Hello,

We supply running gear to builders of sprayers, mowers and inspection masts. They keep asking us for a bare electric base on two rubber tracks, to which they can bolt their own deck without welding. Please design one. We expect to take 150 a year and want to pay about €3,000 each.

It must carry 100 kg, with the middle of that load 450 mm above the ground. Fully loaded, it should drive at 2.5 km/h or more, run for two hours on level grass, turn on the spot, and climb straight up a 30 degree bank and stand there. Orchard ground has roots and stones: the weight should stay spread along the tracks over a 25 mm stone. Keep the ground pressure under 10 kPa over the tracks' area, and leave at least 110 mm of clearance between the tracks.

It has to pass a 1 m gate. Without a deck it may be 1,300 mm long, 400 mm high and 180 kg at most.

Our service people work with 48 V, so please stay there. The battery should charge in place within eight hours, and come off in one piece with hand tools.

The operator drives it by hand-held radio, and it must stop when the signal is lost. It needs a stop button of its own, and a place to connect a second one on the customer's deck. Either must stop it on a downhill run too, and keep it stopped.

It works outdoors in rain and splashed mud, but not under water.

Regards,
Purchasing, running gear

# The design

**What the bank, the gate and the grass ask for**

I size for the heaviest machine allowed: 180 kg plus 100 kg, or 2,747 N. Rolling resistance on grass is taken as 0.1 of the weight.

- Bank: 2,747 × (sin 30° + 0.1 × cos 30°) = 1,611 N, or 806 N a track.
- Turning on the spot, with a friction of 0.7, 822 mm of ground contact and a 676 mm gauge: 0.7 × 2,747 × 822 / (4 × 676) = 585 N a track, plus 137 N of rolling.
- Shock: half the weight on one wheel, times three, is 4.1 kN.

**Decisions**

1. **Track.** A bought track 200 wide, with 42 links of 60 pitch, gives 2,747 / (2 × 0.2 × 0.822) = 8.4 kPa. A 150 track would give 11.1 kPa and fail. The contact length is 1.2 times the gauge, which keeps turning easier than the bank.

2. **Wheels that follow the ground.** Each side has six bottom wheels of 120 diameter. Six fixed wheels would be cheaper, but a stone would then lift the frame there by its full height; a rocker's pivot rises half as far. Sprung arms cost more. I pair the four middle wheels on two rockers a side. A rocker swings 10.3 degrees each way, so one wheel rises 16 and its partner drops 14. The wheels' spacers then meet the side channel as stops. The end wheels stay fixed, because they set the track's line.

3. **Drives between the tracks.** Motors in line with the sprockets would lie end to end between bearing brackets 536 apart. Two motors of 184 leave 84 a side for reducer, coupling and cable glands, which is tight for a two-stage planetary. Right-angle worm gearboxes lay the motors lengthwise, and the controllers fit between them. Catalogue worm boxes should also help the price, which is still to be costed. The worm sits above its wheel; below it, the motor would hang at 225 − 63 − 58 = 104 mm, under the 110 asked for.

4. **Speed and torque.** Eight teeth move the track 480 mm a turn. A 2,200 rpm motor through 20:1 gives 110 rpm, or 3.17 km/h; a 1,500 rpm motor would give only 2.2. The bank needs 806 N × 0.0764 m = 62 N m. The drive gives 5.2 × 20 × 0.8 = 83 N m rated and 128 peak.

5. **Standing on the bank.** A two-start worm can be driven backward, so each motor has a spring-applied 6 N m brake. Holding takes 687 N × 0.0764 / 20 = 2.6 N m, even without friction.

6. **Sprocket shaft.** At peak torque and 1,200 N of track tension, the sprocket is pulled with 3.7 kN. Hung on the gearbox alone, whose hub ends 114 mm away, the 25 mm shaft would see 422 N m and 275 MPa there, reversing every turn. A flange bearing unit UCF205 beside the sprocket cuts the overhang to 42 mm: 155 N m and 101 MPa in bending, in 42CrMo4. Its ball seat takes 2 degrees and its bolts 2.5 mm of offset, and the gearbox's screws stand in slots. The welded seats therefore need no machining.

7. **Frame.** Two folded 5 mm channels, open downward, are joined by three 40 × 40 × 3 tubes. With the payload on one rear tube and a shock factor of three, its post holes see 3 × 490 N × 205 mm / 3,730 mm³ = 81 MPa. Six deck posts are usable: four between controllers and motors, two beside the battery. Their holes take M8 rivet nuts, which come with the deck.

8. **Track tension.** The idler axle slides in open forks and is pushed by two M10 screws. It draws back 40 to fit the track and goes on 12 to take up stretch.

9. **Energy.** Level driving takes 275 N × 0.88 m/s / (0.8 × 0.85) = 356 W, with the motor taken at 85%. Brakes and controls add 48 V × 1.1 A = 53 W. A lithium iron phosphate pack of 48 V and 21 Ah holds 1,008 Wh, or 2.5 hours. It sits at the front, opposite the drives, in a stainless box with a gasketed lid.

10. **Stopping downhill.** Cutting only the main contactor isn't enough, since turning motors feed the bus. The stop button breaks a separate line, RUN, which alone feeds the contactor's coil, the drivers' logic and the brakes. The bus can't feed RUN, so the brakes fall in even with the motors turning. A deck's button joins in series at the junction block.

11. **Cables.** Main leads are 10 mm², bus leads 6 and motor phases 4. None crosses a moving joint. The five-pole junction plug enters neither four-pole command socket.

**How 150 a year are made**

- Frame plates: laser-cut S235, folded where needed, MIG-welded in a jig and powder-coated. The rocker bushes' holes are reamed in line after welding, so distortion doesn't misalign them.
- Wheels: sand-cast iron, turned. One casting serves all twelve bottom wheels and a narrower one the four idlers and carriers. The shapes need cast radii and a cored hub.
- Axles and rocker pins: turned C45. Spacers: free-cutting steel.
- Drive shafts: turned, milled and ground. Hubs: turned and broached. Sprockets: cut from C45 plate and hardened.
- Battery box and lid: cut and folded stainless 304; the box's ends are TIG-welded in.
- Controller cases: sawn aluminium extrusion with folded end plates.
- Receiver box: printed PA12, which needs no mould.
- Bought: tracks, motors, gearboxes, bearings, battery pack, contactor, plugs, glands and latches.

**Putting it together, and getting at it later**

1. Weld, ream, tap and coat the frame.
2. Press bearings and spacers into each wheel, so that it is handled as one unit.
3. Fit rockers, wheels, carriers and idlers.
4. Bolt each motor to its gearbox and set the pair loosely on its base. Push in the shafts and bearing units, then tighten the gearboxes, and the units last.
5. Fit hubs and sprockets. Lever the tracks over the drawn-back idlers and tension them.
6. Fit controllers, receiver, contactor and stop button.
7. Bolt on the battery and plug it in. Test direction, stop and radio loss with the tracks lifted.

With the track off and its axle drawn out, a wheel comes away with its spacers and its standard 6204 bearings.

**The brief, line by line**

- 150 a year: met; casting patterns and one extrusion die are the main tooling.
- €3,000: not costed; quotes for 150 a year have to settle it before release. Worm gearboxes, drive seats without machining and shared wheel castings serve it.
- 100 kg: met in the cross tubes, at 81 MPa with shock against S235's yield of 235; welds and rockers to be tested.
- Load at 450 mm: with the base's own centre taken at 200, the whole centre is 289 high and 338 from a track's middle, so it tips sideways near 49 degrees. To be tested.
- Speed: met, 3.17 km/h.
- Two hours: 2.5 estimated; to be tested.
- Bank: torque met, 62 of 83 N m; grip to be tested. Standing: met, 2.6 of 6 N m.
- Turning on the spot: 722 N × 0.0764 = 55 N m of 83; to be tested on turf.
- 25 mm stone: met only in part. Both wheels of a rocker stay down, with up to 30 between them, but their pivot rises about 12, which on hard ground takes load off the wheels beside them. Missed under the four fixed end wheels. Meeting it in full takes sprung arms for all twelve bottom wheels, and raised fixed wheels to set the track's line in place of the end ones, at a higher price. Once a layout shows that the track's pull doesn't lift the outer arms, the buyer has to say before release whether to go that way.
- Ground pressure: met, 8.4 kPa at the mass limit.
- Clearance: met under the frame, 131 mm, but missed at the road wheels' domed nuts, which sit on axles 98 mm up and reach 2 mm inside the tracks' edges. Lower nuts on shorter axle ends must bring them back within the edges before release; they aren't in the model yet.
- Width: met, 880 over the wheel nuts. Length: met, 1,170 new and 1,182 with the idlers fully on. Height: met, 356 over the motors' cowl screws.
- Mass: estimated at 140 to 155 kg; to be weighed.
- 48 V: met. Charging: 21 Ah / 5 A = 4.2 hours plus the final taper, in place; to be tested.
- Battery removal: met, one plug and four M6 nuts.
- Deck without welding: met, holes for six bolted posts.
- Radio loss and both stop buttons: provided for; to be tested. The hand-held transmitter and the charger are still to be chosen.
- Rain and mud: missed so far. Boxes and controllers are sealed, but the junction block is only covered, and the power plugs aren't sealed. Before release, sealed plugs must replace these, and a sealed box with an entry for the deck's stop button must enclose the junction block; then the whole base is to be tested. Their room has to be worked out first: thirteen leads enter the block and each needs a sealed entry, and sealed plugs for these currents are bulkier, so the leads between controllers, contactor and block have to be laid anew. The model doesn't show these changes yet: it still has the unsealed plugs and the covered junction block, and, for the 25 mm stone, the rockers and fixed end wheels instead of sprung arms.

Trade-offs I accept: there are no springs, so hard ground is felt on the deck. There is no brake resistor, so braking current goes into the pack. At 54.8 V the drivers slow the machine; at 0.07 m/s a 30 degree bank gives back only 2,747 × (sin 30° − 0.1 × cos 30°) × 0.07 × 0.8 × 0.85 = 54 W, about what brakes and controls use. If a full pack still lets the bus reach 57 V downhill, the drivers trip and the brakes stop the machine abruptly, as the stop button does. A loaded machine could slide or pitch then, so this is to be tested on a bank before release.

design.py (build123d, millimetres) builds the pieces and their assembly, and ends with product, the parts list, where each made piece names the folder of its shop programs. Its other words: bodies: what moves as one, the first standing still; joins: how the copies of a body hold; joints: a tree, each at 0 in the pose drawn; flexible: thin and springy; stops: copies that meet at the end of a range; couples: gears, screws, belts and cables; rolls: how it runs on the floor; cables: drawn only; order: each copy with the way it comes from, and how far; show: about six seconds of the product at work; along: threaded on before the wire is fixed; carries: the load of its use; yearly: how many are made in a year; spec: the ratings, loads, sizes and flows of such a product; drives: what moves each axis; tools: tool points with their payload. Part 1 of 3:

FILE: design.py
"""Rubber tracked robot chassis: a skid-steer base with two 48 V worm drives.

x points to the robot's right, y forward from the sprocket axis, z up from the floor.
"""

import math
from collections import defaultdict

from build123d import *


# ---------------------------------------------------------------- running gear
TRACK_X = 338  # middle of each track
TRACK_W, TRACK_PITCH, TRACK_LINKS = 200, 60, 42
CARCASS, LUG_H, RIB_H = 12, 25, 1
CORD = 5  # steel cords, from the inner face
TRACK_PHASE = 12  # first sprocket hole, behind the top of the sprocket
TRACK_HOLE, TRACK_SEAM = (16, 30), (2, 1.5)
TRACK_PRELOAD = 1200  # newtons in each run: 100 N on the top run press it in by 10
# Tread lug, from the centre line outward: x, sweep, half length on top, height.
LUG_ROWS = [(8.5, 6, 16, 1), (22, 0, 12, LUG_H), (43, -13, 11, LUG_H), (64, -22, 9.5, LUG_H), (85, -27, 8, LUG_H), (99.5, -29, 15, 1)]
LUG_FLANK = 0.35  # spread of a flank for each millimetre of height
LUG_RIBS = range(26, 84, 9)
HORN_X, HORN_H, HORN_L = (9, 20), 22, 25

SPROCKET_TEETH, SPROCKET_Z, SPROCKET_T = 8, 225, 12  # teeth and thickness
SPROCKET_PITCH_R = SPROCKET_TEETH * TRACK_PITCH / (2 * math.pi)
SPROCKET_R = SPROCKET_PITCH_R - CORD
SPROCKET_TOOTH = (11, 26, 14)  # height, width at the root and at the tip

WHEEL_R, IDLER_R, WHEEL_RIM, WHEEL_HUB_R, CAST_R = 60, 55, 6, 29, 3
WHEEL_GROOVE = 21.5  # half width of the way for the guide horns
WHEEL_Z = RIB_H + LUG_H + CARCASS + WHEEL_R
TOP_WHEEL_Z = SPROCKET_Z + SPROCKET_R - IDLER_R
REAR_WHEEL_Y, FRONT_WHEEL_Y, CARRIER_Y = 78, 900, 500
ROAD_WHEEL = dict(r=WHEEL_R, half=40, dish=13, span=35)  # radius, half width, depth of the dish, outer face of the bearings
IDLER_WHEEL = dict(r=IDLER_R, half=32, dish=4, span=24)
WHEEL_BEARING = (20, 47, 14)  # 6204-2RS, sealed on both sides
WHEEL_BORE, WHEEL_CORE, WHEEL_NOSE = 46.98, 41, 4  # two N7 seats, and the cored hole between their shoulders
AXLE_M, AXLE_END = 14, 30  # its nuts are tightened to 80 N m
AXLE_D, AXLE_SHOULDER = 15.96, 1  # the shoulder stays inside the plate
AXLE_HOLE, AXLE_SLOT = 16.2, 16.4  # drilled, and cut by laser
AXLE_RUN_OUT = 3  # of the thread, under the idler axle's domed nut
SPACER_D, SPACER_LAND, SPACER_LEAD_IN, RING_EDGE = 32, 27, 1, 0.5  # the land bears on the 6204's inner ring only
SPACER_SPIGOT, INNER_SPIGOT = (20.01, 9), (19.9, 4)  # diameter and length: pressed into the bearing, and slipped in
FORK_PLAY = 0.3  # on each side of a wheel's spacers, until the axle's nuts draw the fork in

ROCKER_Y, ROCKER_Z, ROCKER_ARM = (335, 675), 152, 85
ROCKER_DROP = ROCKER_Z - WHEEL_Z
ROCKER_X, PLATE_T = 52.5, 6  # inner face of the rocker plates: 1 of end play outlasts the channel's bends and the paint
PIN_D, PIN_SPIGOT, PIN_M, PIN_TAP = 19.95, 15.96, 10, 20
PIN_HOLE, PIN_LEAD_IN = 16, 0.5
BUSH, BUSH_L = (20, 24, 28, 2), 10  # bore, seat, flange and its thickness

# ---------------------------------------------------------------- frame
CHANNEL_W, CHANNEL_T, CHANNEL_BEND = 100, 5, 5  # folded to a gauge, up to 0.5 wide inside: the axle nuts draw the ears in
CHANNEL_TOP, CHANNEL_LOW, CHANNEL_Y = 183, 130, (92, 890)
CHANNEL_SLOTS, CHANNEL_SLOT_W = [(180, 365), (430, 615), (680, 865)], 44
EAR_R = 18
TUBE, TUBE_WALL, TUBE_R, TUBE_TOP = 40, 3, 4, 171
CROSS_Y = (120, 195, 870)
CROSS_L = 2 * TRACK_X - CHANNEL_W
PAYLOAD_KG, PAYLOAD_Z = 100, 450  # rated load, and the height of its middle on the buyer's deck
# The deck's posts stand between controllers and motors, and beside the battery, on M8 rivet nuts; the lower holes drain the tubes.
PAYLOAD_X, PAYLOAD_HOLE = (-210, -83, 83, 210), 11
ARM_X, ARM_L = 90, 100  # under the battery
TRAY_T = 5
TRAY_TOP = TUBE_TOP + TRAY_T
FORK_X = 34  # inner face of idler arms and carrier lugs
TENSION_BACK, TENSION_ON = 40, 12  # the idler's travel: back to fit the track, on to take up its stretch
IDLER_PRONGS, PRONG_R = ((TENSION_ON, -15), (8, 13)), 8  # ends of the idler arm's fork, short enough for the guide horns to be lifted over
TENSION_BLOCK, TENSION_M, TENSION_L = (AXLE_HOLE, 30, 21), 10, 80
TENSION_LUG, TENSION_X = (28, 30, 12), 56  # a socket of 24 passes between screw and arm, and the locknut clears the weld

# ---------------------------------------------------------------- drives
GEAR_X = 168
GEAR_W, GEAR_HALF, GEAR_TOP, GEAR_CENTRES = 103, 72, 102, 63  # size 063
GEAR_HOLES, GEAR_WALL, GEAR_HUB, GEAR_FLANGE_Y = (42.5, 50), 8, 56, 95
WORM_MODULE, WORM_STARTS, WORM_TEETH = 2.5, 2, 40
RATIO = WORM_TEETH / WORM_STARTS
MOTOR_W, MOTOR_BOLT, MOTOR_FLANGE_T, MOTOR_BODY, MOTOR_L = 110, 46, 14, 116, 184  # 110 frame, 130 bolt circle
MOTOR_RPM, MOTOR_NM, MOTOR_PEAK_NM, GEAR_EFFICIENCY = 2200, 5.2, 8, 0.8
BASE_W, BASE_T, UPRIGHT_H = 112, 12, 48
BASE_SLOT = (13, 9)  # lets the gearbox take its place along the shaft
BRACKET_X, BRACKET_T, BRACKET_R, BRACKET_HOLE = 268, 12, 15, 50
HOUSING = dict(side=95, bolts=70, hole=12, flange_t=13, body=68, length=27, centre=16)  # flange bearing unit UCF205
HOUSING_M, HOUSING_HOLE = 10, 13  # with the unit's own holes, 2.5 of float each way; its ball seat takes 2 degrees
SHAFT_BEARING = dict(bore=25, ball=52, width=17, ring=34, ring_l=34.1, ring_back=14.3)  # its insert UC205
SHAFT_D, SHAFT_COLLAR, SHAFT_M, SHAFT_TAP = 24.98, 32, 8, 22
SHAFT_SEAT_X = BRACKET_X + BRACKET_T + HOUSING["centre"] - SHAFT_BEARING["ring_back"]
SHAFT_STUD, SHAFT_STUD_IN = 40, 18  # at the inner end
HUB = dict(body=44, flange=84, flange_t=12, length=50, circle=64, screws=6)
HUB_X = SHAFT_SEAT_X + SHAFT_BEARING["ring_l"]
SHAFT_X = (GEAR_X - GEAR_HUB + 1, HUB_X + HUB["length"] - 1)
KEY_W, KEY_H, KEY_FLOOR, KEY_TOP = 8, 7, 8.5, 15.8  # DIN 6885 for a shaft of 25
KEYS = [(GEAR_X, 80), (HUB_X + 24, 40)]  # middle and length
END_WASHER = (8.5, 36, 5)

# ---------------------------------------------------------------- battery
SHEET_T, SHEET_BEND, CORNER_GAP = 1.5, 1.5, 0.2
BOX, BOX_Y = (358, 216, 115), 901
GASKET_W, GASKET_T, GASKET_SHUT = 10, 6, 4  # foam, which the latches squeeze by a third on the box's rim
LID_TOP = BOX[2] + GASKET_SHUT + SHEET_T
LID = (BOX[0] + 6, BOX[1] + 6, 10)
HANDLE_X, HANDLE_Z, HANDLE_RIVETS = 124, 58, (17, 40)
LATCH_RIVETS = (66, 82)
LATCH_PIVOT, LOOP_PIVOT, LOOP_D, KEEPER_T = (8, 92), (4.5, 76), 2.5, 1.2  # out from the wall, and height: the loop pulls 3 past centre
LOOP_SEAT = ((LID[0] - BOX[0]) / 2 + KEEPER_T + LOOP_D / 2, LID_TOP - 6)
LEAD_GLANDS, LEAD_HOLE, LEAD_D = [(54, 85), (54, 53)], 20.3, 7  # plus, minus
CHARGE_AT, CHARGE_HOLE = (100, 94), 16.3
BOX_STUDS = (140, 70)
BAY_Y, FUSE_X, BAY_STUD = -90, -100, 36
FUSE, CONTACTOR, POLE_X, POLE_D, POLE_H = (54, 22, 24), (54, 28, 52), 15, 13, 8
UNIT_FOOT = 3  # of fuse holder and contactor
CELL, CELL_PITCH, CELL_GRID, PACK_Y = (32.2, 70.5), 34, (9, 5), 14  # 32700, 15S3P
PAD_T = 4
STRAP_X, STRAP_W = -18, 16
BATTERY_TRAY, BATTERY_TRAY_X = (130, 200), 95  # two, with the strap between them

# ---------------------------------------------------------------- controllers
CASE_W, CASE_H, CASE_L, CASE_Y = 108, 59.5, 174, 42
CASE_WALL, CASE_FLOOR, CASE_RIB, CASE_RIB_PITCH = 2.5, 4, 1.5, 4
CASE_SCREWS = [(0, 53.5)] + [(s * 48, z) for s in (-1, 1) for z in (7.5, 30.5, 53.5)]
CASE_TAP, CASE_SINK = (9, 12), (4.5, 9.2)  # depths of thread and hole; countersunk hole for M4
FOOT_L, FOOT_DROP, FOOT_SLOT = 20, 0.5, (33, 24, 5.5)
FOOT_SCREW_X, FOOT_HOLE_Y = 42, 13
CASE_GLANDS, GLAND_Z, GLAND_PLAY = [(-29, 16), (-2, 20), (27, 20)], 34, 0.3  # x and thread: phases, supply, signals
PHASE_CABLE_D, TWIN_D, TWIN_X = 9, 5, 3.2  # the M20 glands' inserts take two leads each
HEAT_BAR, HEAT_PAD_T = (40, 8, 110), 1
HEAT_BAR_SCREWS = (-32, 32)
DRIVER_BOARD, DRIVER_CORNER, BOARD_T = (94, 164), 2, 1.6
DRIVER_HOLES = [(0, y) for y in (-48, -16, 16, 48)]
BRIDGE_Y = (-32, 0, 32)  # the three half bridges
SUPPLY_PADS, PHASE_PADS = [(-7, 61), (7, 61)], [(-33, y - 8) for y in BRIDGE_Y]
LEAD_HOLES, HALL_SOCKET, COMMAND_SOCKET = (4.4, 3.75), (31, -63), (34, -75)
CONTROLLER_TRAY = (112, 20, 406)  # width, from y, to y
CONTACTOR_AT, CONTACTOR_WING = (-85, 345), (100, 40)  # on a wing of the tray
STOP_AT, STOP_HOLE = (-84, -25, 256), 22.3  # faces the rear, where the two gearboxes guard it
STOP_BRACKET = dict(width=44, foot=70, bend=5)
JUNCTION, JUNCTION_Y, JUNCTION_HOLE, JUNCTION_FOOT = (56, 30, 44), 388, 36, 4
RECEIVER, RECEIVER_Y, RECEIVER_WALL = (96, 124, 35), 141, 2.5
RECEIVER_BASE, RECEIVER_EARS = (96, 162, 3), (26, 72)
RECEIVER_POSTS, RECEIVER_PORTS = (42, 56), (-16, 0, 16)
PORT_Z, PORT_D, MIXER_SOCKET_Y = 25, 8, 40
RECEIVER_GASKET, RECEIVER_SHUT, RECEIVER_FOOT = (5, 2), 1.3, 7  # foam, which the cover's rim squeezes by a third before its feet land
MIXER_BOARD, MIXER_CORNER, MIXER_HOLES, MIXER_POST_H = (72, 100), 3, (31, 45), 7
TAPE_Y, TAPE_W, TAPE_T = 139, 36, 0.4
PLUGS = {"Main plug": (32, 20, 66), "Supply plug": (19, 9, 32), "Phase plug": (24, 11, 32), "Signal plug": (15, 8, 24)}
PLUG_ENTRY, PLUG_LEAD_X, PLUG_LEAD_DROP = 11, 2, 8  # the red plug's crimp barrels
PLUG_POLES, PLUG_PARTING = (4.5, -4.5), -3.5  # plus lies over minus

X, Y, Z = Vector(1, 0, 0), Vector(0, 1, 0), Vector(0, 0, 1)
CUT = Mode.SUBTRACT
ON_FLOOR = (Align.CENTER, Align.CENTER, Align.MIN)


# ================================================================ sketching aids
def tangents(circles):
    """Heading and ends of each straight run of a band laid anticlockwise round circles (x, y, r); r < 0 is hollow."""
    runs = []
    for (x0, y0, r0), (x1, y1, r1) in zip(circles, circles[1:] + circles[:1]):
        heading = math.atan2(y1 - y0, x1 - x0) + math.asin((r0 - r1) / math.hypot(x1 - x0, y1 - y0))
        out = Vector(math.sin(heading), -math.cos(heading))
        runs.append((heading, Vector(x0, y0) + out * r0, Vector(x1, y1) + out * r1))
    return runs


def band(circles):
    """The face inside such a band."""
    runs = tangents(circles)
    with BuildSketch() as face:
        with BuildLine():
            for (heading, start, end), (_, following, _) in zip(runs, runs[1:] + runs[:1]):
                Line(start, end)
                if (following - end).length > 1e-6:
                    TangentArc(end, following, tangent=(math.cos(heading), math.sin(heading)))
        make_face()
    return face.sketch


def polygon(points, plane=Plane.XY, blends=(), radius=0):
    with BuildSketch(plane) as face:
        with BuildLine():
            Polyline(*points, close=True)
        make_face()
        if blends:
            fillet([vertices().sort_by_distance(point)[0] for point in blends], radius)
    return face.sketch


def turned(points, mode=Mode.ADD, **blends):
    """Revolves a half section (radius, z) about z."""
    revolve(polygon(points, Plane.XZ, **blends), Axis.Z, mode=mode)


def disc(d, z0, z1, mode=Mode.ADD):
    with Locations((0, 0, z0)):
        Cylinder(d / 2, z1 - z0, align=ON_FLOOR, mode=mode)


def block(x0, x1, y0, y1, z0, z1, mode=Mode.ADD):
    with Locations(((x0 + x1) / 2, (y0 + y1) / 2, (z0 + z1) / 2)):
        Box(abs(x1 - x0), abs(y1 - y0), abs(z1 - z0), mode=mode)


def corners(a, b):
    return [(i * a, j * b) for i in (-1, 1) for j in (-1, 1)]


def at(x, y, z, way=Z):
    """A place whose z points along way; a lying one has its y upward."""
    return Plane((x, y, z), x_dir=X if abs(way.Z) > 0.99 else Z.cross(way), z_dir=way).location


def u_section(width, height, t, bend, plane):
    """A folded U, open upward, its outside on y = 0 of the plane."""
    with BuildSketch(plane) as section:
        for inset, mode in ((0, Mode.ADD), (t, CUT)):
            x, r = width / 2 - t - bend, bend + t - inset
            add(band([(-x, t + bend, r), (x, t + bend, r), (x + r, height, 0), (-x - r, height, 0)]), mode=mode)
    return section.sketch


def folded_angle(wall, foot, width, t, bend, drop=0):
    """A wall whose outside is y = 0, and a foot toward +y whose underside is drop below z = 0."""
    extrude(Plane.XZ * wall, amount=t, dir=Y)
    extrude(Plane.XY.offset(-drop) * foot, amount=t, dir=Z)
    with BuildSketch(Plane.YZ) as corner:
        with Locations((t + bend, t + bend - drop)):
            Circle(t + bend)
            Circle(bend, mode=CUT)
            Rectangle(t + bend, t + bend, align=Align.MAX, mode=Mode.INTERSECT)
    extrude(corner.sketch, amount=width / 2, both=True)


def make_ring(bore, outside, length, edge=0.0):
    """Washers, spacers, bearing rings and the like, standing on z = 0."""
    with BuildPart() as ring:
        disc(outside, 0, length)
        if edge:
            chamfer(ring.edges().filter_by(GeomType.CIRCLE), edge)
        disc(bore, 0, length, CUT)
    return ring.part


# ================================================================ track
def track_wheels(idler_y, out=0.0):
    """What the track lies on, anticlockwise from the sprocket, grown by out."""
    return [(0, SPROCKET_Z, SPROCKET_R + out), (REAR_WHEEL_Y, WHEEL_Z, WHEEL_R + out),
            (FRONT_WHEEL_Y, WHEEL_Z, WHEEL_R + out), (idler_y, TOP_WHEEL_Z, IDLER_R + out)]


def cord_path(idler_y):
    """The cord line in stretches: length, start, heading and curvature."""
    wheels = track_wheels(idler_y, CORD)
    runs, path = tangents(wheels), []
    for k, (heading, start, end) in enumerate(runs):
        before, radius = runs[k - 1], wheels[k][2]
        path.append(((heading - before[0]) % math.tau * radius, before[2], before[0], 1 / radius))
        path.append(((end - start).length, start, heading, 0))
    return path


def taut_idler():
    """Where the idler stands when the track is taut."""
    y = FRONT_WHEEL_Y + WHEEL_R
    for _ in range(12):
        y += (TRACK_PITCH * TRACK_LINKS - sum(stretch[0] for stretch in cord_path(y))) / 1.5
    return y


IDLER_Y = taut_idler()
CORD_PATH = cord_path(IDLER_Y)
TENSION_LUG_Y = IDLER_Y - TENSION_BLOCK[1] / 2 - TENSION_BACK - 1  # its front face


def on_track(s, height):
    """(y, z) of the point s along the track and height outside its inner face."""
    s %= TRACK_PITCH * TRACK_LINKS
    for length, start, heading, curve in CORD_PATH:
        if s <= length + 1e-3:
            break
        s -= length
    turn = heading + s * curve
    out = Vector(math.sin(turn), -math.cos(turn))
    if curve:
        point = start + (out - Vector(math.sin(heading), -math.cos(heading))) / curve
    else:
        point = start + Vector(math.cos(heading), math.sin(heading)) * s
    point += out * (height - CORD)
    return point.X, point.Y


def tread_section(x, s, foot, top, low, high):
    """A trapezium that stands on the track at s, in the plane x."""
    points = [on_track(s - foot, low), on_track(s + foot, low), on_track(s + top, high), on_track(s - top, high)]
    return Face(Wire.make_polygon([(x, y, z) for y, z in points]))


def tread_lug(side, s):
    """One swept lug with the fine ribs on its top."""
    top = CARCASS + LUG_H
    with BuildPart() as lug:
        loft([tread_section(side * x, s + sweep, crest + LUG_FLANK * (high + 2), crest, CARCASS - 2, CARCASS + high)
              for x, sweep, crest, high in LUG_ROWS], ruled=True)
        ribs = []
        for x in LUG_RIBS:
            a, b = next(pair for pair in zip(LUG_ROWS, LUG_ROWS[1:]) if pair[1][0] > x)
            sweep, crest = (a[k] + (b[k] - a[k]) * (x - a[0]) / (b[0] - a[0]) for k in (1, 2))
            ribs.append(tread_section(side * x - 0.75, s + sweep, crest - 1.5, crest - 2, top - 3, top + RIB_H))
        extrude(ribs, amount=1.5, dir=X)
    return lug.part


def guide_horn(side, s):
    with BuildPart() as horn:
        rows = [(HORN_X[0], 2), (HORN_X[0] + 2, HORN_H), (HORN_X[1] - 3, HORN_H), (HORN_X[1], 2)]
        loft([tread_section(side * x, s, HORN_L / 2, HORN_L / 2 - (high + 3) / 4, 3, -high) for x, high in rows], ruled=True)
    return horn.part


def make_track():
    """Rubber track 200 x 60 x 42: two staggered rows of lugs, guide horns on each core, sprocket holes between."""
    holes = [TRACK_PHASE + k * TRACK_PITCH for k in range(TRACK_LINKS)]
    with BuildPart() as track:
        with BuildSketch(Plane.YZ):
            add(band(track_wheels(IDLER_Y, CARCASS)))
            add(band(track_wheels(IDLER_Y)), mode=CUT)
        extrude(amount=TRACK_W / 2, both=True)
        with BuildSketch(Plane.YZ):  # the mould's seam
            add(band(track_wheels(IDLER_Y, CARCASS + 1)))
            add(band(track_wheels(IDLER_Y, CARCASS - TRACK_SEAM[1])), mode=CUT)
        extrude(amount=TRACK_SEAM[0] / 2, both=True, mode=CUT)
        width, length = TRACK_HOLE
        extrude([tread_section(-width / 2, s, length / 2, length / 2, -1, CARCASS + 4) for s in holes], amount=width, dir=X, mode=CUT)
        add([guide_horn(side, s + TRACK_PITCH / 2) for s in holes for side in (-1, 1)]
            + [tread_lug(side, s + (side + 1) * TRACK_PITCH / 4 - TRACK_PITCH / 2) for s in holes for side in (-1, 1)], clean=False)
    return track.part


# ================================================================ frame
def channel_wall():
    """Side view of the channel, with an ear for the wheel at each end."""
    (rear, front), square = CHANNEL_Y, CHANNEL_TOP - CHANNEL_T - CHANNEL_BEND - 2
    return band([(rear, CHANNEL_TOP, 0), (rear, square, 0), (REAR_WHEEL_Y, WHEEL_Z, EAR_R),
                 (REAR_WHEEL_Y + 100, CHANNEL_LOW - 40, -40), (FRONT_WHEEL_Y - 60, CHANNEL_LOW - 25, -25),
                 (FRONT_WHEEL_Y, WHEEL_Z, EAR_R), (front, square, 0), (front, CHANNEL_TOP, 0)])


def channel_slots():
    with BuildSketch() as slots:
        for start, end in CHANNEL_SLOTS:
            with Locations((0, (start + end) / 2)):
                SlotOverall(end - start, CHANNEL_SLOT_W, rotation=90)
    return slots.sketch


def make_side_channel():
    with BuildPart() as channel:
        upside_down = Plane((0, 0, CHANNEL_TOP), x_dir=X, z_dir=Y)
        extrude(u_section(CHANNEL_W, CHANNEL_TOP, CHANNEL_T, CHANNEL_BEND, upside_down), amount=FRONT_WHEEL_Y + 2 * EAR_R)
        with BuildSketch(Plane.YZ):
            add(channel_wall())
            with Locations((REAR_WHEEL_Y, WHEEL_Z), (FRONT_WHEEL_Y, WHEEL_Z)):
                Circle(AXLE_HOLE / 2, mode=CUT)
            with Locations([(y, ROCKER_Z) for y in ROCKER_Y]):
                Circle(BUSH[1] / 2, mode=CUT)
        extrude(amount=CHANNEL_W, both=True, mode=Mode.INTERSECT)
        extrude(channel_slots(), amount=CHANNEL_TOP, mode=CUT)
    return channel.part


def square_tube(length):
    """Tube 40 x 40 x 3 along x, about its middle."""
    with BuildSketch(Plane.YZ) as section:
        RectangleRounded(TUBE, TUBE, TUBE_R)
        RectangleRounded(TUBE - 2 * TUBE_WALL, TUBE - 2 * TUBE_WALL, TUBE_R - TUBE_WALL, mode=CUT)
    extrude(section.sketch, amount=length / 2, both=True)


def make_cross_tube():
    with BuildPart() as tube:
        square_tube(CROSS_L)
        with Locations([(x, 0) for x in PAYLOAD_X]):
            disc(PAYLOAD_HOLE, -TUBE, TUBE, CUT)
    return tube.part


def make_battery_arm():
    with BuildPart() as arm:
        square_tube(ARM_L)
    return arm.part


def make_battery_tray():
    with BuildPart() as tray:
        with BuildSketch():
            RectangleRounded(*BATTERY_TRAY, 10)
            with Locations([(BOX_STUDS[0] - BATTERY_TRAY_X, s * BOX_STUDS[1]) for s in (-1, 1)]):
                Circle(3.5, mode=CUT)
        extrude(amount=TRAY_T)
    return tray.part


def controller_tray_taps():
    feet = [(s * FOOT_SCREW_X, y) for s in (-1, 1) for y in (CASE_Y - FOOT_HOLE_Y, CASE_Y + CASE_L + FOOT_HOLE_Y)]
    return feet + [(s * JUNCTION_HOLE, JUNCTION_Y) for s in (-1, 1)] + [(CONTACTOR_AT[0] + s * BAY_STUD, CONTACTOR_AT[1]) for s in (-1, 1)]


def make_controller_tray():
    width, rear, front = CONTROLLER_TRAY
    with BuildPart() as tray:
        with BuildSketch():
            with Locations((0, (rear + front) / 2)):
                RectangleRounded(width, front - rear, 6)
            with Locations(CONTACTOR_AT):
                RectangleRounded(*CONTACTOR_WING, 6)
            fillet([v for v in vertices() if abs(v.X + width / 2) < 1e-3 and abs(v.Y - CONTACTOR_AT[1]) < CONTACTOR_WING[1] / 2 + 1], 6)
            with Locations((0, 70), (0, 272), (0, 332)):  # windows
                RectangleRounded(72, 40, 10, mode=CUT)
            with Locations(controller_tray_taps()):
                Circle(5 / 2, mode=CUT)
        extrude(amount=TRAY_T)
    return tray.part


def make_gearbox_base():
    front = CROSS_Y[0] - TUBE / 2
    with BuildPart() as base:
        with BuildSketch():
            with Locations((0, (front - GEAR_HALF) / 2)):
                Rectangle(BASE_W, front + GEAR_HALF)
            SlotOverall(110, 56, rotation=90, mode=CUT)  # lets mud fall through
            with Locations([(s * GEAR_HOLES[0], GEAR_HOLES[1]) for s in (-1, 1)]):
                SlotOverall(*BASE_SLOT, mode=CUT)
        extrude(amount=BASE_T)
    return base.part


def make_gearbox_upright():
    with BuildPart() as upright:
        with BuildSketch():
            Rectangle(BASE_W, UPRIGHT_H, align=(Align.CENTER, Align.MIN))
            fillet(vertices().group_by(Axis.Y)[-1], 3)
            with Locations([(s * GEAR_HOLES[0], BASE_T + GEAR_HALF - GEAR_HOLES[1]) for s in (-1, 1)]):
                SlotOverall(*BASE_SLOT, mode=CUT)
        extrude(amount=PLATE_T)
    return upright.part


def stop_bracket_wall():
    """The upright above its bend, about the underside of the foot."""
    r, low, high = STOP_BRACKET["width"] / 2, TRAY_T + STOP_BRACKET["bend"], STOP_AT[2] - SPROCKET_Z + GEAR_HALF + TRAY_T
    with BuildSketch() as wall:
        add(band([(-r, low, 0), (r, low, 0), (0, high, r)]))
        with Locations((0, high)):
            Circle(STOP_HOLE / 2, mode=CUT)
    return wall.sketch


def stop_bracket_foot():
    """Reaches across to the edge of the left gearbox base."""
    r, start, end = STOP_BRACKET["width"] / 2, TRAY_T + STOP_BRACKET["bend"], STOP_BRACKET["foot"]
    seam = BASE_W / 2 - GEAR_X - STOP_AT[0]
    return polygon([(r, start), (r, end - 20), (r - 20, end), (seam, end), (seam, start + 10), (-r, start + 4), (-r, start)])


def make_stop_bracket():
    with BuildPart() as bracket:
        folded_angle(stop_bracket_wall(), stop_bracket_foot(), STOP_BRACKET["width"], TRAY_T, STOP_BRACKET["bend"])
    return bracket.part


def housing_screws():
    return corners(HOUSING["bolts"] / 2, HOUSING["bolts"] / 2)


def make_bearing_bracket():
    """Reaches from the rear cross tube, over which it is notched, to the sprocket axis: its origin."""
    near, top, bolt = CROSS_Y[0] - TUBE / 2, TUBE_TOP - SPROCKET_Z, HOUSING["bolts"] / 2
    with BuildPart() as bracket:
        with BuildSketch():
            add(band([(bolt, bolt, BRACKET_R), (-bolt, bolt, BRACKET_R), (-bolt, -bolt, BRACKET_R), (near - 25, top - TUBE + 14, 10),
                      (near, top - TUBE + 4, 0), (near, top, 0), (near + TUBE - 4, top, 0), (near + TUBE - 14, top + 18, 10)]))
            Circle(BRACKET_HOLE / 2, mode=CUT)
            with Locations(housing_screws()):
                Circle(HOUSING_HOLE / 2, mode=CUT)
        extrude(amount=BRACKET_T)
    return bracket.part


def make_idler_arm():
    """Stands on the channel's front end. Its origin is the idler axle, which slides in its fork."""
    foot, end = CHANNEL_TOP - TOP_WHEEL_Z, CHANNEL_Y[1] - IDLER_Y
    with BuildPart() as arm:
        with BuildSketch():
            add(band([(end - 110, foot, 0), (end, foot, 0), *[(y, z, PRONG_R) for y, z in IDLER_PRONGS], (end - 10, -6, 30), (end - 110, foot + 10, 0)]))
            SlotCenterToCenter(2 * TENSION_BACK, AXLE_SLOT, mode=CUT)
            fillet([v for v in vertices() if v.X > 0 and abs(abs(v.Y) - AXLE_SLOT / 2) < 1e-3], 2)
        extrude(amount=PLATE_T)
    return arm.part


def make_carrier_lug():
    foot = CHANNEL_TOP - TOP_WHEEL_Z
    with BuildPart() as lug:
        with BuildSketch():
            add(band([(-38, foot, 0), (38, foot, 0), (0, 0, 22)]))
            Circle(AXLE_SLOT / 2, mode=CUT)
        extrude(amount=PLATE_T)
    return lug.part


def make_tension_lug():
    """Its origin is the screw's axis."""
    width, height, thick = TENSION_LUG
    with BuildPart() as lug:
        with BuildSketch():
            with Locations((FORK_X + PLATE_T - TENSION_X, 0)):
                Rectangle(width, height, align=(Align.MIN, Align.CENTER))
            fillet(vertices().group_by(Axis.X)[-1], 6)
            Circle(TENSION_M / 2, mode=CUT)
        extrude(amount=thick)
    return lug.part


def make_tension_block():
    return make_ring(*TENSION_BLOCK, edge=RING_EDGE)


# ================================================================ wheels and rockers
def wheel_seat(span):
    """A bearing's seat, from its lead-in to its own shoulder."""
    nose, seat, shoulder = span + WHEEL_NOSE, WHEEL_BORE / 2, span - WHEEL_BEARING[2]
    return [(seat + 0.6, nose), (seat, nose - 0.6), (seat, shoulder), (WHEEL_CORE / 2, shoulder)]


def wheel_section(r, half, dish, span):
    """Half section of a double wheel, which takes a bearing from each side."""
    nose, web = span + WHEEL_NOSE, half - dish
    hub = [(WHEEL_HUB_R, nose)] if nose > web else []
    side = wheel_seat(span)[::-1] + hub + [(WHEEL_HUB_R + 1, web) if hub else (WHEEL_HUB_R, web), (r - WHEEL_RIM - 1, web), (r - WHEEL_RIM, half),
                                           (r - 1.5, half), (r, half - 1.5), (r, WHEEL_GROOVE + 1), (r - 1, WHEEL_GROOVE), (WHEEL_HUB_R, WHEEL_GROOVE)]
    return side + [(u, -z) for u, z in reversed(side)]


def wheel_blends(r, half, dish, span):
    """The casting's inside corners."""
    web = half - dish
    side = [(r - WHEEL_RIM - 1, web), (WHEEL_HUB_R, WHEEL_GROOVE)] + [(WHEEL_HUB_R + 1, web)] * (span + WHEEL_NOSE > web)
    return side + [(u, -z) for u, z in side]


def make_road_wheel():
    with BuildPart() as wheel:
        turned(wheel_section(**ROAD_WHEEL), blends=wheel_blends(**ROAD_WHEEL), radius=CAST_R)
    return wheel.part


def make_idler_wheel():
    with BuildPart() as wheel:
        turned(wheel_section(**IDLER_WHEEL), blends=wheel_blends(**IDLER_WHEEL), radius=CAST_R)
    return wheel.part


AXLE_GRIP = {"Rocker axle": ROCKER_X + PLATE_T, "End axle": CHANNEL_W / 2, "Top axle": FORK_X + PLATE_T, "Idler axle": FORK_X + PLATE_T + TENSION_BLOCK[2]}
SPACER_L = {"Road inner spacer": 2 * (ROAD_WHEEL["span"] - WHEEL_BEARING[2]), "Idler inner spacer": 2 * (IDLER_WHEEL["span"] - WHEEL_BEARING[2]),
            "Rocker spacer": ROCKER_X - ROAD_WHEEL["span"] - FORK_PLAY, "Side spacer": FORK_X - IDLER_WHEEL["span"] - FORK_PLAY}


def axle_side(piece):
    """One end of an axle, from its shoulder to the threaded tip. The idler's has only a domed nut, straight on the tension block."""
    r, m, grip = AXLE_D / 2, AXLE_M / 2, AXLE_GRIP[piece]
    shoulder, tip = (grip - AXLE_SHOULDER - AXLE_RUN_OUT, grip + AXLE_M) if piece == "Idler axle" else (grip - AXLE_SHOULDER, grip + AXLE_END)
    return [(r, shoulder - 0.5), (r - 0.5, shoulder), (m, shoulder), (m, tip - 1.3), (m - 1.3, tip)]


def make_axle(piece):
    side = axle_side(piece)
    side.append((0, side[-1][1]))
    with BuildPart() as axle:
        turned(side + [(r, -z) for r, z in reversed(side)])
    return axle.part


def spigot_side(d, length):
    """A spacer's end that enters a bearing whose face is z = 0, from its tip to the land."""
    return [(d / 2 - RING_EDGE, -length), (d / 2, RING_EDGE - length), (d / 2, 0), (SPACER_LAND / 2, 0)]


def spacer_side(length):
    """Outside of a spacer that stays in its bearing, and leads the wheel into the fork."""
    r, land = SPACER_D / 2, SPACER_LAND / 2
    return spigot_side(*SPACER_SPIGOT) + [(land, 1), (r, 1 + r - land), (r, length - SPACER_LEAD_IN), (r - SPACER_LEAD_IN, length)]


def inner_spacer_side(length):
    """Outside of the spacer between two bearings, which centre it."""
    end = spigot_side(*INNER_SPIGOT)
    return end + [(r, length - z) for r, z in reversed(end)]


def spacer_bore(side):
    r, start, end = AXLE_HOLE / 2, side[0][1], side[-1][1]
    return [(r + RING_EDGE, end), (r, end - RING_EDGE), (r, start + RING_EDGE), (r + RING_EDGE, start)]


def make_spacer(side):
    with BuildPart() as spacer:
        turned(side + spacer_bore(side))
    return spacer.part


def make_rocker_plate():
    arm, drop = ROCKER_ARM, ROCKER_DROP
    with BuildPart() as plate:
        with BuildSketch():
            add(band([(0, 8, 15), (-arm - 15, 18 - drop, 4), (-arm, -drop, EAR_R), (0, 6 - drop, -22), (arm, -drop, EAR_R), (arm + 15, 18 - drop, 4)]))
            with Locations((-arm, -drop), (arm, -drop)):
                Circle(AXLE_HOLE / 2, mode=CUT)
        extrude(amount=PLATE_T)
        with Locations(at(0, 0, 0, -Z)):
            CounterSinkHole(PIN_HOLE / 2, PIN_HOLE / 2 + PIN_LEAD_IN, depth=PLATE_T, counter_sink_angle=90)
    return plate.part


PIN_HALF = ROCKER_X + PLATE_T - 0.5


def pin_side():
    r, spigot = PIN_D / 2, PIN_SPIGOT / 2
    return [(r, ROCKER_X - 0.5), (r - 0.5, ROCKER_X), (spigot, ROCKER_X), (spigot, PIN_HALF - 0.5), (spigot - 0.5, PIN_HALF)]


def tapped_end(m, core, depth, end):
    """Half section of a tapped hole in the end at z = end, from its mouth to the drill's point."""
    floor = end - depth - 5
    return [(m / 2, end), (m / 2, end - depth), (core / 2, end - depth), (core / 2, floor), (0, floor - 0.3 * core)]


def make_rocker_pin():
    side = pin_side() + tapped_end(PIN_M, 8.5, PIN_TAP, PIN_HALF)
    with BuildPart() as pin:
        turned(side + [(r, -z) for r, z in reversed(side)])
    return pin.part


def make_rocker_bush():
    bore, seat, flange, thick = BUSH
    with BuildPart() as bush:
        disc(flange, 0, thick)
        disc(seat + 0.04, thick - BUSH_L, 0)
        disc(bore, thick - BUSH_L, thick, CUT)
    return bush.part


# ================================================================ sprocket and its shaft
def hub_screws():
    return [(v.X, v.Y) for v in (Vector(HUB["circle"] / 2, 0).rotate(Axis.Z, 360 / HUB["screws"] * k) for k in range(HUB["screws"]))]


def make_sprocket():
    high, root, tip = SPROCKET_TOOTH
    with BuildPart() as sprocket:
        with BuildSketch():
            Circle(SPROCKET_R)
            with PolarLocations(0, SPROCKET_TEETH):
                foot = math.sqrt(SPROCKET_R**2 - (root / 2) ** 2) - 2
                add(band([(foot, -root / 2 - 1, 0), (SPROCKET_R + high - 4, 3 - tip / 2, 4), (SPROCKET_R + high - 4, tip / 2 - 3, 4), (foot, root / 2 + 1, 0)]))
            fillet([v for v in vertices() if abs(v.center().length - SPROCKET_R) < 1e-3], 4)
            Circle(HUB["body"] / 2 + 0.15, mode=CUT)
            with Locations(hub_screws()):
                Circle(4.5, mode=CUT)
        extrude(amount=SPROCKET_T)
    return sprocket.part


HUB_FACE = TRACK_X - SPROCKET_T / 2 - HUB_X  # where the sprocket lies on the hub


def hub_side():
    body, flange, end = HUB["body"] / 2, HUB["flange"] / 2, HUB["length"]
    back = HUB_FACE - HUB["flange_t"]
    return [(body - 1, 0), (body, 1), (body, back), (flange - 0.5, back), (flange, back + 0.5), (flange, HUB_FACE - 0.5),
            (flange - 0.5, HUB_FACE), (body, HUB_FACE), (body, end - 1), (body - 1, end)]


def hub_bore():
    r, end = SHAFT_BEARING["bore"] / 2, HUB["length"]
    return [(r + 0.5, end), (r, end - 0.5), (r, 0.5), (r + 0.5, 0)]


def make_sprocket_hub():
    end = HUB["length"]
    with BuildPart() as hub:
        turned(hub_side() + hub_bore())
        block(0, KEY_TOP, -KEY_W / 2, KEY_W / 2, 0, end, CUT)
        with Locations(hub_screws()):
            disc(8, 0, end, CUT)
    return hub.part


def shaft_side():
    """The drive shaft's outline; z is the distance from the robot's middle."""
    (inner, outer), r, collar, start = SHAFT_X, SHAFT_D / 2, SHAFT_COLLAR / 2, GEAR_X + GEAR_HUB
    return [(r - 1, inner), (r, inner + 1), (r, start), (collar - 0.5, start), (collar, start + 0.5), (collar, SHAFT_SEAT_X - 0.5),
            (collar - 0.5, SHAFT_SEAT_X), (r, SHAFT_SEAT_X), (r, outer - 1), (r - 1, outer)]


def make_drive_shaft():
    inner, outer = SHAFT_X
    with BuildPart() as shaft:
        turned(shaft_side() + tapped_end(SHAFT_M, 6.8, SHAFT_TAP, outer)
               + [(r, inner - z) for r, z in reversed(tapped_end(SHAFT_M, 6.8, SHAFT_TAP, 0))])
        with BuildSketch(Plane.YZ.offset(KEY_FLOOR)):
            for middle, length in KEYS:
                with Locations((0, middle)):
                    SlotOverall(length, KEY_W, rotation=90)
        extrude(amount=KEY_H, mode=CUT)
    return shaft.part


def make_key(length):
    with BuildPart() as key:
        with BuildSketch(Plane.YZ.offset(KEY_FLOOR)):
            SlotOverall(length, KEY_W, rotation=90)
        extrude(amount=KEY_H)
    return key.part


def make_bearing_housing():
    """The unit's cast flange, with a ball seat for the insert and a grease nipple."""
    side, thick, body, end, centre = (HOUSING[k] for k in ("side", "flange_t", "body", "length", "centre"))
    with BuildPart() as housing:
        with BuildSketch():
            RectangleRounded(side, side, (side - HOUSING["bolts"]) / 2)
            with Locations(housing_screws()):
                Circle(HOUSING["hole"] / 2, mode=CUT)
        extrude(amount=thick)
        turned([(0, thick), (body / 2, thick), (body / 2 - 2, end), (0, end)])
        with Locations(at(0, body / 2 - 3, centre + 4, Y)):
            disc(6, 0, 11)
        with Locations((0, 0, centre)):
            Sphere(SHAFT_BEARING["ball"] / 2 + 0.02, mode=CUT)
        disc(SHAFT_BEARING["ball"] - 2.5, 0, end, CUT)
    return housing.part


def make_insert_outer():
    """With the balls and seals, about their middle."""
    half = SHAFT_BEARING["width"] / 2
    with BuildPart() as ring:
        Sphere(SHAFT_BEARING["ball"] / 2)
        disc(2 * SHAFT_BEARING["ball"], -half, half, Mode.INTERSECT)
        disc(SHAFT_BEARING["ring"] + 0.1, -half, half, CUT)
    return ring.part


def make_insert_inner():
    """The long inner ring, with the sockets of its two grub screws."""
    outside, length = SHAFT_BEARING["ring"], SHAFT_BEARING["ring_l"]
    with BuildPart() as ring:
        disc(outside, 0, length)
        disc(SHAFT_BEARING["bore"], 0, length, CUT)
        chamfer(ring.edges().filter_by(GeomType.CIRCLE), 0.6)
        for turn in (120, 240):
            with Locations(Rot(0, 0, turn) * at(outside / 2, 0, length - 5, X)):
                disc(3, -3, 0, CUT)
    return ring.part


def make_end_washer():
    return make_ring(*END_WASHER, edge=RING_EDGE)


# ================================================================ worm gearbox, about its output axis
DRUM_R, DRUM_X, DRUM_BORE = 66, 45, 108
WORM_PITCH_R = GEAR_CENTRES - WORM_MODULE * WORM_TEETH / 2
WORM_LEAD = math.pi * WORM_MODULE * WORM_STARTS
WORM_AXIS = at(0, 0, GEAR_CENTRES, Y)


def make_gearbox_housing():
    half, low, top, side = GEAR_HALF, -GEAR_HALF, GEAR_TOP, GEAR_W / 2
    hole_x, hole_y = GEAR_HOLES
    inner, upper = half - GEAR_WALL, top - GEAR_WALL
    with BuildPart() as housing:
        with BuildSketch(Plane.YZ):
            with Locations((0, (top + low) / 2)):
                RectangleRounded(2 * half, top - low, 8)
        extrude(amount=side, both=True)
        for s in (-1, 1):
            # Sunk side with the wheel's drum, cooling slots and a pocket for the bolts in each corner
            with BuildSketch(Plane.YZ.offset(s * side)):
                with Locations((0, (top + low) / 2)):
                    RectangleRounded(2 * inner, upper + inner, 4)
                Circle(DRUM_R + 1)
            extrude(amount=side - DRUM_X, both=True, mode=CUT)
            with BuildSketch(Plane.YZ.offset(s * side)):
                with Locations([(y, z) for y in (14 - inner, inner - 14) for z in (14 - inner, upper - 14)]):
                    RectangleRounded(28, 28, 4)
                with Locations([(0, z) for z in (72, 80, 88)]):
                    Rectangle(62, 4.5)
                Circle(DRUM_R, mode=CUT)
            extrude(amount=18, both=True, mode=CUT)
            # Sunk end with the worm's boss and upright fins
            with BuildSketch(Plane.XZ.offset(s * half)):
                with Locations((0, (top + low) / 2)):
                    RectangleRounded(64, upper + inner, 4)
                with Locations((0, GEAR_CENTRES)):
                    Circle(35, mode=CUT)
            extrude(amount=10, both=True, mode=CUT)
            with BuildSketch(*[Plane.YZ.offset(x) for x in range(-20, 21, 8)]):
                Polygon(*[(-s * y, z) for y, z in ((half - 11, -inner), (half - 1, -inner), (half - 1, -4), (half - 11, 6))][::-s], align=None)
            extrude(amount=1.75, both=True)
            # Its rails lie back between the pads, with a small pocket low in each upper pad
            with BuildSketch(Plane.XZ.offset(s * half)):
                with Locations([(k * hole_x, 15) for k in (-1, 1)]):
                    Rectangle(22, 98)
                with Locations((0, GEAR_CENTRES)):
                    Circle(35, mode=CUT)
            extrude(amount=1.5, both=True, mode=CUT)
            with BuildSketch(Plane.XZ.offset(s * half)):
                with Locations([(k * hole_x, upper - 25) for k in (-1, 1)]):
                    RectangleRounded(11, 5, 1.5)
            extrude(amount=3, both=True, mode=CUT)
        # Ribbed top between four pads, with a land in the middle of each side and a small pocket in each pad
        with BuildSketch(Plane.XY.offset(top)):
            Rectangle(64, 2 * inner - 8)
            Rectangle(GEAR_W, 68)
        extrude(amount=-1.5, mode=CUT)
        with BuildSketch(Plane.XY.offset(top)):
            with GridLocations(8.5, 0, 7, 1):
                Rectangle(4.5, 108)
            with Locations((-22, 0), (22, 0)):
                Rectangle(18, 16, mode=CUT)
            with Locations((0, 36)):
                Circle(15, mode=CUT)
            with Locations(corners(hole_x, hole_y - 11)):
                RectangleRounded(11, 5, 1.5)
        extrude(amount=-5, mode=CUT)
        # Fixing holes
        with Locations(corners(hole_x, hole_y)):
            disc(8.5, upper - 2, top, CUT)
            disc(8.5, low, 2 - inner, CUT)
        with Locations([at(x, s * inner, z, Y * s) for x in (-hole_x, hole_x) for z in (-hole_y, upper - 14) for s in (-1, 1)]):
            disc(8.5, -2, GEAR_WALL, CUT)
        # Oil room and bearing seats
        with Locations(at(0, 0, 0, X)):
            disc(DRUM_BORE, -side, side, CUT)
        block(-24, 24, -44, 44, 20, 86, CUT)
        with Locations(WORM_AXIS):
            for d, start, end in ((56, -half, -63), (52, -63, -46), (46, -46, 46), (62, 46, half)):
                disc(d, start, end, CUT)
        with Locations((0, 36, 0)):
            disc(12, 80, top, CUT)
    return housing.part


def make_gearbox_cover():
    """Side cover along z: eight M8 on a circle of 95, spigot 80, and the heads of its own screws."""
    with BuildPart() as cover:
        turned([(37.5, 26), (43, 26), (43, 39), (DRUM_BORE / 2, 39), (DRUM_BORE / 2, DRUM_X), (64, DRUM_X), (62, 49), (40, 49),
                (40, GEAR_HUB - 1), (39, GEAR_HUB), (32.5, GEAR_HUB), (32.5, 44), (34, 44), (34, 42), (37.5, 42)])
        with BuildSketch(Plane.XY.offset(49)):
            with PolarLocations(46.5, 8):
                RectangleRounded(17, 17, 3)
        extrude(amount=4)
        with PolarLocations(47.5, 8):
            disc(7, 42, 53, CUT)
        with PolarLocations(56.5, 8, start_angle=22.5):
            disc(13, 46.5, 50, CUT)
            disc(8.5, 46.5, 50.5)
    return cover.part


def make_gearbox_flange():
    """Input flange for the 110 frame, along the worm's axis."""
    face = GEAR_FLANGE_Y
    with BuildPart() as flange:
        with BuildSketch(Plane.XY.offset(GEAR_HALF)):
            RectangleRounded(70, 70, 12)
        extrude(amount=6)
        disc(72, GEAR_HALF + 6, face - 10)
        with Locations(corners(26, 26)):  # bosses of its own screws
            disc(16, GEAR_HALF + 6, face - 10)
        with BuildSketch(Plane.XY.offset(face - 10)):
            RectangleRounded(MOTOR_W, MOTOR_W, 7)
            with Locations(corners(MOTOR_BOLT, MOTOR_BOLT)):
                Circle(4.5, mode=CUT)
        extrude(amount=10)
        with PolarLocations(0, 4):
            add(Solid.extrude(polygon([(30, GEAR_HALF + 2), (36, GEAR_HALF + 2), (50, face - 10), (30, face - 10)], Plane.XZ.offset(-3)).face(), -6 * Y))
        disc(44, GEAR_HALF, face, CUT)
        disc(95, face - 4, face, CUT)
    return flange.part


def make_worm():
    """Two-start worm with a hollow input of 19, along z."""
    root, tip = WORM_PITCH_R - 1.2 * WORM_MODULE, WORM_PITCH_R + WORM_MODULE
    turn = lambda r: 360 / WORM_LEAD * (math.pi * WORM_MODULE / 4 - 0.3 - (r - WORM_PITCH_R) * math.tan(math.radians(20)))
    spot = lambda r, a: Vector(r, 0).rotate(Axis.Z, a)
    radii = (root, WORM_PITCH_R, tip)
    with BuildSketch(Plane.XY.offset(-1.5 * WORM_LEAD)) as section:
        with BuildLine():
            for a in (90, 270):
                Spline([spot(r, a - turn(r)) for r in radii])
                ThreePointArc([spot(tip, a + k * turn(tip)) for k in (-1, 0, 1)])
                Spline([spot(r, a + turn(r)) for r in reversed(radii)])
                ThreePointArc(spot(root, a + turn(root)), spot(root, a + 90), spot(root, a + 180 - turn(root)))
        make_face()
    with BuildPart() as worm:
        add(Solid.extrude_linear_with_rotation(section.sketch.face(), (0, 0, 0), (0, 0, 3 * WORM_LEAD), 3 * 360))
        for d, start, end in ((25, -61, -46), (31, -46, -38), (19, -38, -1.5 * WORM_LEAD), (19, 1.5 * WORM_LEAD, 38), (42, 38, 46), (35, 46, GEAR_FLANGE_Y - 5)):
            disc(d, start, end)
        disc(19, 52, GEAR_FLANGE_Y, CUT)
        block(-3, 3, 0, 12.3, 52, GEAR_FLANGE_Y, CUT)
    return worm.part


def make_worm_wheel():
    """Bronze rim, along z, with a gap toward +y."""
    pitch_r, width = WORM_MODULE * WORM_TEETH / 2, 18
    twist = math.degrees(width * WORM_LEAD / (math.tau * WORM_PITCH_R) / pitch_r)
    flank = [(pitch_r - 1.2 * WORM_MODULE, 2.3), (pitch_r, 1.5), (pitch_r + 0.9 * WORM_MODULE, 0.5)]
    tooth = [(r, -w) for r, w in flank] + [(r, w) for r, w in reversed(flank)]
    with BuildPart() as rim:
        for s in (-1, 1):
            with BuildSketch(Plane.XY.offset(s * width / 2)):
                add(polygon([Vector(*p).rotate(Axis.Z, (k + 0.5) * 360 / WORM_TEETH + s * twist / 2) for k in range(WORM_TEETH) for p in tooth]))
        loft(ruled=True)
        disc(78, -width, width, CUT)
    return rim.part


def make_wheel_hub():
    """Hollow output 25 H8 with its keyway, along z."""
    side = [(39, 9), (27, 11), (27, 26), (22.5, 26), (22.5, GEAR_HUB), (13.3, GEAR_HUB), (12.5, GEAR_HUB - 0.8)]
    with BuildPart() as hub:
        turned(side + [(r, -z) for r, z in reversed(side)])
        block(0, KEY_TOP, -KEY_W / 2, KEY_W / 2, -GEAR_HUB, GEAR_HUB, CUT)
    return hub.part


def make_lip_seal(shaft, seat, width):
    """Free size: the lip is stretched over the shaft, and the rubber rim squeezed into its seat."""
    r, out = shaft / 2 - 0.8, seat / 2 + 0.2
    with BuildPart() as seal:
        turned([(r, 1), (r + 3, 0.5), (r + 3, width - 2), (out - 2, width - 2), (out - 2, 0), (out, 0), (out, width), (r + 1.5, width), (r + 1.5, 3)])
    return seal.part


def make_end_cap():
    with BuildPart() as cap:
        disc(56, 0, 8)
        disc(50, 0, 5, CUT)
        disc(35, 7, 8, CUT)
    return cap.part


def make_disc(d, length):
    with BuildPart() as piece:
        disc(d, 0, length)
    return piece.part


def make_oil_plug():
    with BuildPart() as plug:
        disc(22, 0, 5)
        chamfer(plug.edges().sort_by(Axis.Z)[-1], 1)
        disc(12, -12, 0)
    return plug.part


# ================================================================ motor, along z from its flange
STATOR = (98, 54, 34, 94)  # outside, bore, from, to
SHIELD_Z = MOTOR_BODY + 8


def make_motor_flange():
    with BuildPart() as flange:
        with BuildSketch():
            RectangleRounded(MOTOR_W, MOTOR_W, 7)
            with Locations(corners(MOTOR_BOLT, MOTOR_BOLT)):
                Circle(4.5, mode=CUT)
        extrude(amount=MOTOR_FLANGE_T)
        disc(94.96, -3, 0)
        disc(STATOR[0], MOTOR_FLANGE_T, MOTOR_FLANGE_T + 3)
        disc(47, 3, 17, CUT)
        disc(32, -3, 3, CUT)
    return flange.part


def make_motor_body():
    """Grooved on each face beside a plain middle, and notched at the corners for the flange's bolts."""
    flat, rail, notch = MOTOR_W / 2, 34, 41
    with BuildPart() as body:
        with BuildSketch(Plane.XY.offset(MOTOR_FLANGE_T)):
            add(polygon([Vector(*p).rotate(Axis.Z, 90 * k) for k in range(4) for p in ((flat, rail), (notch, rail), (rail, notch), (rail, flat))]))
            with PolarLocations(flat, 4):
                with GridLocations(0, 38, 1, 2):
                    with GridLocations(0, 5, 1, 5):
                        Rectangle(5, 2, mode=CUT)
            Circle(STATOR[0] / 2, mode=CUT)
        extrude(amount=MOTOR_BODY - MOTOR_FLANGE_T)
    return body.part

def stator_slots(inset):
    with BuildSketch() as slots:
        with PolarLocations(0, 12):
            add(polygon([(29 + inset, inset - 4), (43 - inset, inset - 7.5), (43 - inset, 7.5 - inset), (29 + inset, 4 - inset)]))
    return slots.sketch


def make_motor_stator():
    outside, bore, start, end = STATOR
    with BuildPart() as stator:
        with BuildSketch(Plane.XY.offset(start)):
            Circle(outside / 2)
            Circle(bore / 2, mode=CUT)
            add(stator_slots(0), mode=CUT)
            with PolarLocations(bore / 2, 12):
                Rectangle(6, 2, mode=CUT)
        extrude(amount=end - start)
    return stator.part


def make_motor_winding():
    _, _, start, end = STATOR
    with BuildPart() as winding:
        with BuildSketch(Plane.XY.offset(start)):
            add(stator_slots(0.4))
        extrude(amount=end - start)
        for face, way in ((start, -1), (end, 1)):
            turned([(29, face), (44, face), (44, face + 8 * way), (41, face + 12 * way), (32, face + 12 * way), (29, face + 8 * way)])
    return winding.part


def make_motor_rotor():
    _, _, start, end = STATOR
    with BuildPart() as rotor:
        for d, z0, z1 in ((19, -40, 3), (20, 3, 17), (26, 17, MOTOR_BODY - 6), (46, start, end), (17, MOTOR_BODY - 6, SHIELD_Z + 12)):
            disc(d, z0, z1)
        with BuildSketch(Plane.XZ.offset(-6)):  # its key
            with Locations((0, -22)):
                SlotOverall(30, 6, rotation=90)
        extrude(amount=-6)
    return rotor.part


def make_motor_magnets():
    _, bore, start, end = STATOR
    with BuildPart() as magnets:
        with BuildSketch(Plane.XY.offset(start)):
            Circle(bore / 2 - 0.6)
            with PolarLocations(bore / 2, 8):
                Rectangle(6, 2, mode=CUT)
            Circle(23, mode=CUT)
        extrude(amount=end - start)
    return magnets.part


def make_motor_shield():
    with BuildPart() as shield:
        disc(112, MOTOR_BODY, SHIELD_Z)
        disc(STATOR[0], MOTOR_BODY - 3, MOTOR_BODY)
        disc(50, MOTOR_BODY - 6, MOTOR_BODY)
        disc(40, MOTOR_BODY - 6, MOTOR_BODY + 6, CUT)
        disc(30, MOTOR_BODY, SHIELD_Z, CUT)
        with Locations((0, -47)):  # way for the leads
            disc(14, MOTOR_BODY - 3, SHIELD_Z, CUT)
    return shield.part


def make_hall_board():
    with BuildPart() as board:
        disc(72, MOTOR_BODY - 7.6, MOTOR_BODY - 6)
        disc(42, MOTOR_BODY - 7.6, MOTOR_BODY - 6, CUT)
        with PolarLocations(25, 3, start_angle=60, angular_range=90):  # three sensors
            block(-1, 1, -2, 2, STATOR[3] + 1, MOTOR_BODY - 7.6)
    return board.part


def make_motor_brake():
    """Spring-applied brake: friction plate, three posts round the disc, armature and magnet."""
    with BuildPart() as brake:
        disc(76, SHIELD_Z, SHIELD_Z + 3)
        disc(76, SHIELD_Z + 10, SHIELD_Z + 36)
        with PolarLocations(34, 3, start_angle=90):
            disc(7, SHIELD_Z + 3, SHIELD_Z + 10)
        disc(30, SHIELD_Z, SHIELD_Z + 36, CUT)
    return brake.part


MOTOR_LEADS = [(-11, -20), (11, -20)]  # phase and signal glands in the cowl's end


def make_motor_cowl():
    start, step, end = MOTOR_BODY, MOTOR_BODY + 36, MOTOR_L
    with BuildPart() as cowl:
        with BuildSketch(Plane.XZ):
            add(band([(56, start, 0), (58, start, 0), (58, step, 0), (56.5, step + 1.5, 0), (46, end - 10, 10), (0, end, 0),
                      (0, end - 2, 0), (46, end - 10, -8), (54.5, step, 0), (56, step - 1.5, 0)]))
        revolve(axis=Axis.Z)
        with Locations(MOTOR_LEADS):
            disc(18, end, end + 12)
            disc(11, end - 2, end + 12, CUT)
        with Locations(at(0, 0, start + 4, Y)):
            disc(4, 55, 60, CUT)
    return cowl.part


def make_cowl_screw():
    with BuildPart() as screw:
        disc(4, -2, 0)
        disc(5, 0, 5)
        disc(7, 5, 10)
        fillet(screw.edges().sort_by(Axis.Z)[-1], 2)
    return screw.part


# ================================================================ battery
def box_holes():
    """Holes (x, height, size) of the two long walls, and (x, y, size) of the floor."""
    handles = [(s * HANDLE_X + x, HANDLE_Z + z, 4.1) for s in (-1, 1) for x, z in corners(*HANDLE_RIVETS)]
    return {"rear": handles + [(x, z, LEAD_HOLE) for x, z in LEAD_GLANDS], "front": [(*CHARGE_AT, CHARGE_HOLE)],
            "floor": [(x, y, 6) for x, y in corners(*BOX_STUDS)] + [(FUSE_X + s * BAY_STUD, BAY_Y, 4) for s in (-1, 1)]}


def make_battery_box():
    """Floor and long walls in one; its two ends are welded in."""
    width, depth, height = BOX
    holes = box_holes()
    with BuildPart() as box:
        extrude(u_section(depth, height, SHEET_T, SHEET_BEND, Plane.YZ), amount=width / 2, both=True)
        for plane, wall in ((Plane.XZ.offset(depth / 2), "rear"), (Plane.XZ.offset(-depth / 2), "front"), (Plane.XY, "floor")):
            with BuildSketch(plane):
                for u, v, d in holes[wall]:
                    with Locations((u, v)):
                        Circle(d / 2)
            extrude(amount=SHEET_T, both=True, mode=CUT)
    return box.part


def make_box_end():
    """Fills the end of the box; y is the height."""
    with BuildPart() as end:
        with BuildSketch():
            with Locations((0, SHEET_T)):
                Rectangle(BOX[1] - 2 * SHEET_T, BOX[2] - SHEET_T, align=(Align.CENTER, Align.MIN))
            fillet(vertices().group_by(Axis.Y)[0], SHEET_BEND)
            with Locations([(0, z) for z in LATCH_RIVETS]):
                Circle(2.05, mode=CUT)
        extrude(amount=SHEET_T)
    return end.part


def make_battery_lid():
    """A top with four skirts. The corner reliefs lie outside the box's rim, and drain past it."""
    (width, depth, height), zone = LID, SHEET_T + SHEET_BEND
    with BuildPart() as lid:
        for across, along, plane, swap in ((width, depth, Plane.XZ, 1), (depth, width, Plane.YZ, -1)):
            extrude(u_section(across, height, SHEET_T, SHEET_BEND, plane), amount=along / 2 - zone, both=True)
            reach = along / 2 - SHEET_T - CORNER_GAP
            for s in (-1, 1):
                spans = [(s * across / 2, s * (across / 2 - SHEET_T)), (-reach, reach)][::swap]
                block(*spans[0], *spans[1], zone + 1, height)
    return lid.part


def make_lid_gasket():
    width, depth = (size - 2 * SHEET_T - 1 for size in LID[:2])
    with BuildPart() as gasket:
        with BuildSketch():
            Rectangle(width, depth)
            RectangleRounded(width - 2 * GASKET_W, depth - 2 * GASKET_W, 4, mode=CUT)
        extrude(amount=GASKET_T)
    return gasket.part


def make_handle():
    """Sprung chest handle, folded; its plate lies on z = 0 and its bail toward +x."""
    with BuildPart() as handle:
        with BuildSketch():
            RectangleRounded(48, 98, 4)
            with Locations(corners(*HANDLE_RIVETS)):
                Circle(2.05, mode=CUT)
        extrude(amount=1.5)
        with BuildSketch(Plane.XZ):
            add(band([(-11, 1, 0), (7, 1, 0), (-2, 7, 6)]))
        extrude(amount=31, both=True)
        with GridLocations(0, 14, 1, 4):  # knuckles
            block(-12, 8, -0.75, 0.75, 10, 14, CUT)
        with BuildLine() as bail:
            FilletPolyline(*[(x, y, 8) for x, y in ((-2, 25), (-2, 38), (50, 38), (50, -38), (-2, -38), (-2, -25))], radius=6)
        with BuildSketch(Plane(bail.line @ 0, z_dir=bail.line % 0)):
            Circle(3)
        sweep(path=bail.line)
    return handle.part


def make_latch_base():
    """Toggle latch: z stands out from the wall, y is the height on the box."""
    with BuildPart() as base:
        block(-8, 8, 58, 90, 0, SHEET_T)
        with Locations([(0, z) for z in LATCH_RIVETS]):
            disc(4.1, 0, SHEET_T, CUT)
        with BuildSketch(Plane.ZY):
            add(band([(0, LATCH_PIVOT[1] - 4, 0), (*LATCH_PIVOT, 3.5), (0, LATCH_PIVOT[1] + 4, 0)]))
        extrude(amount=8, both=True)
    return base.part
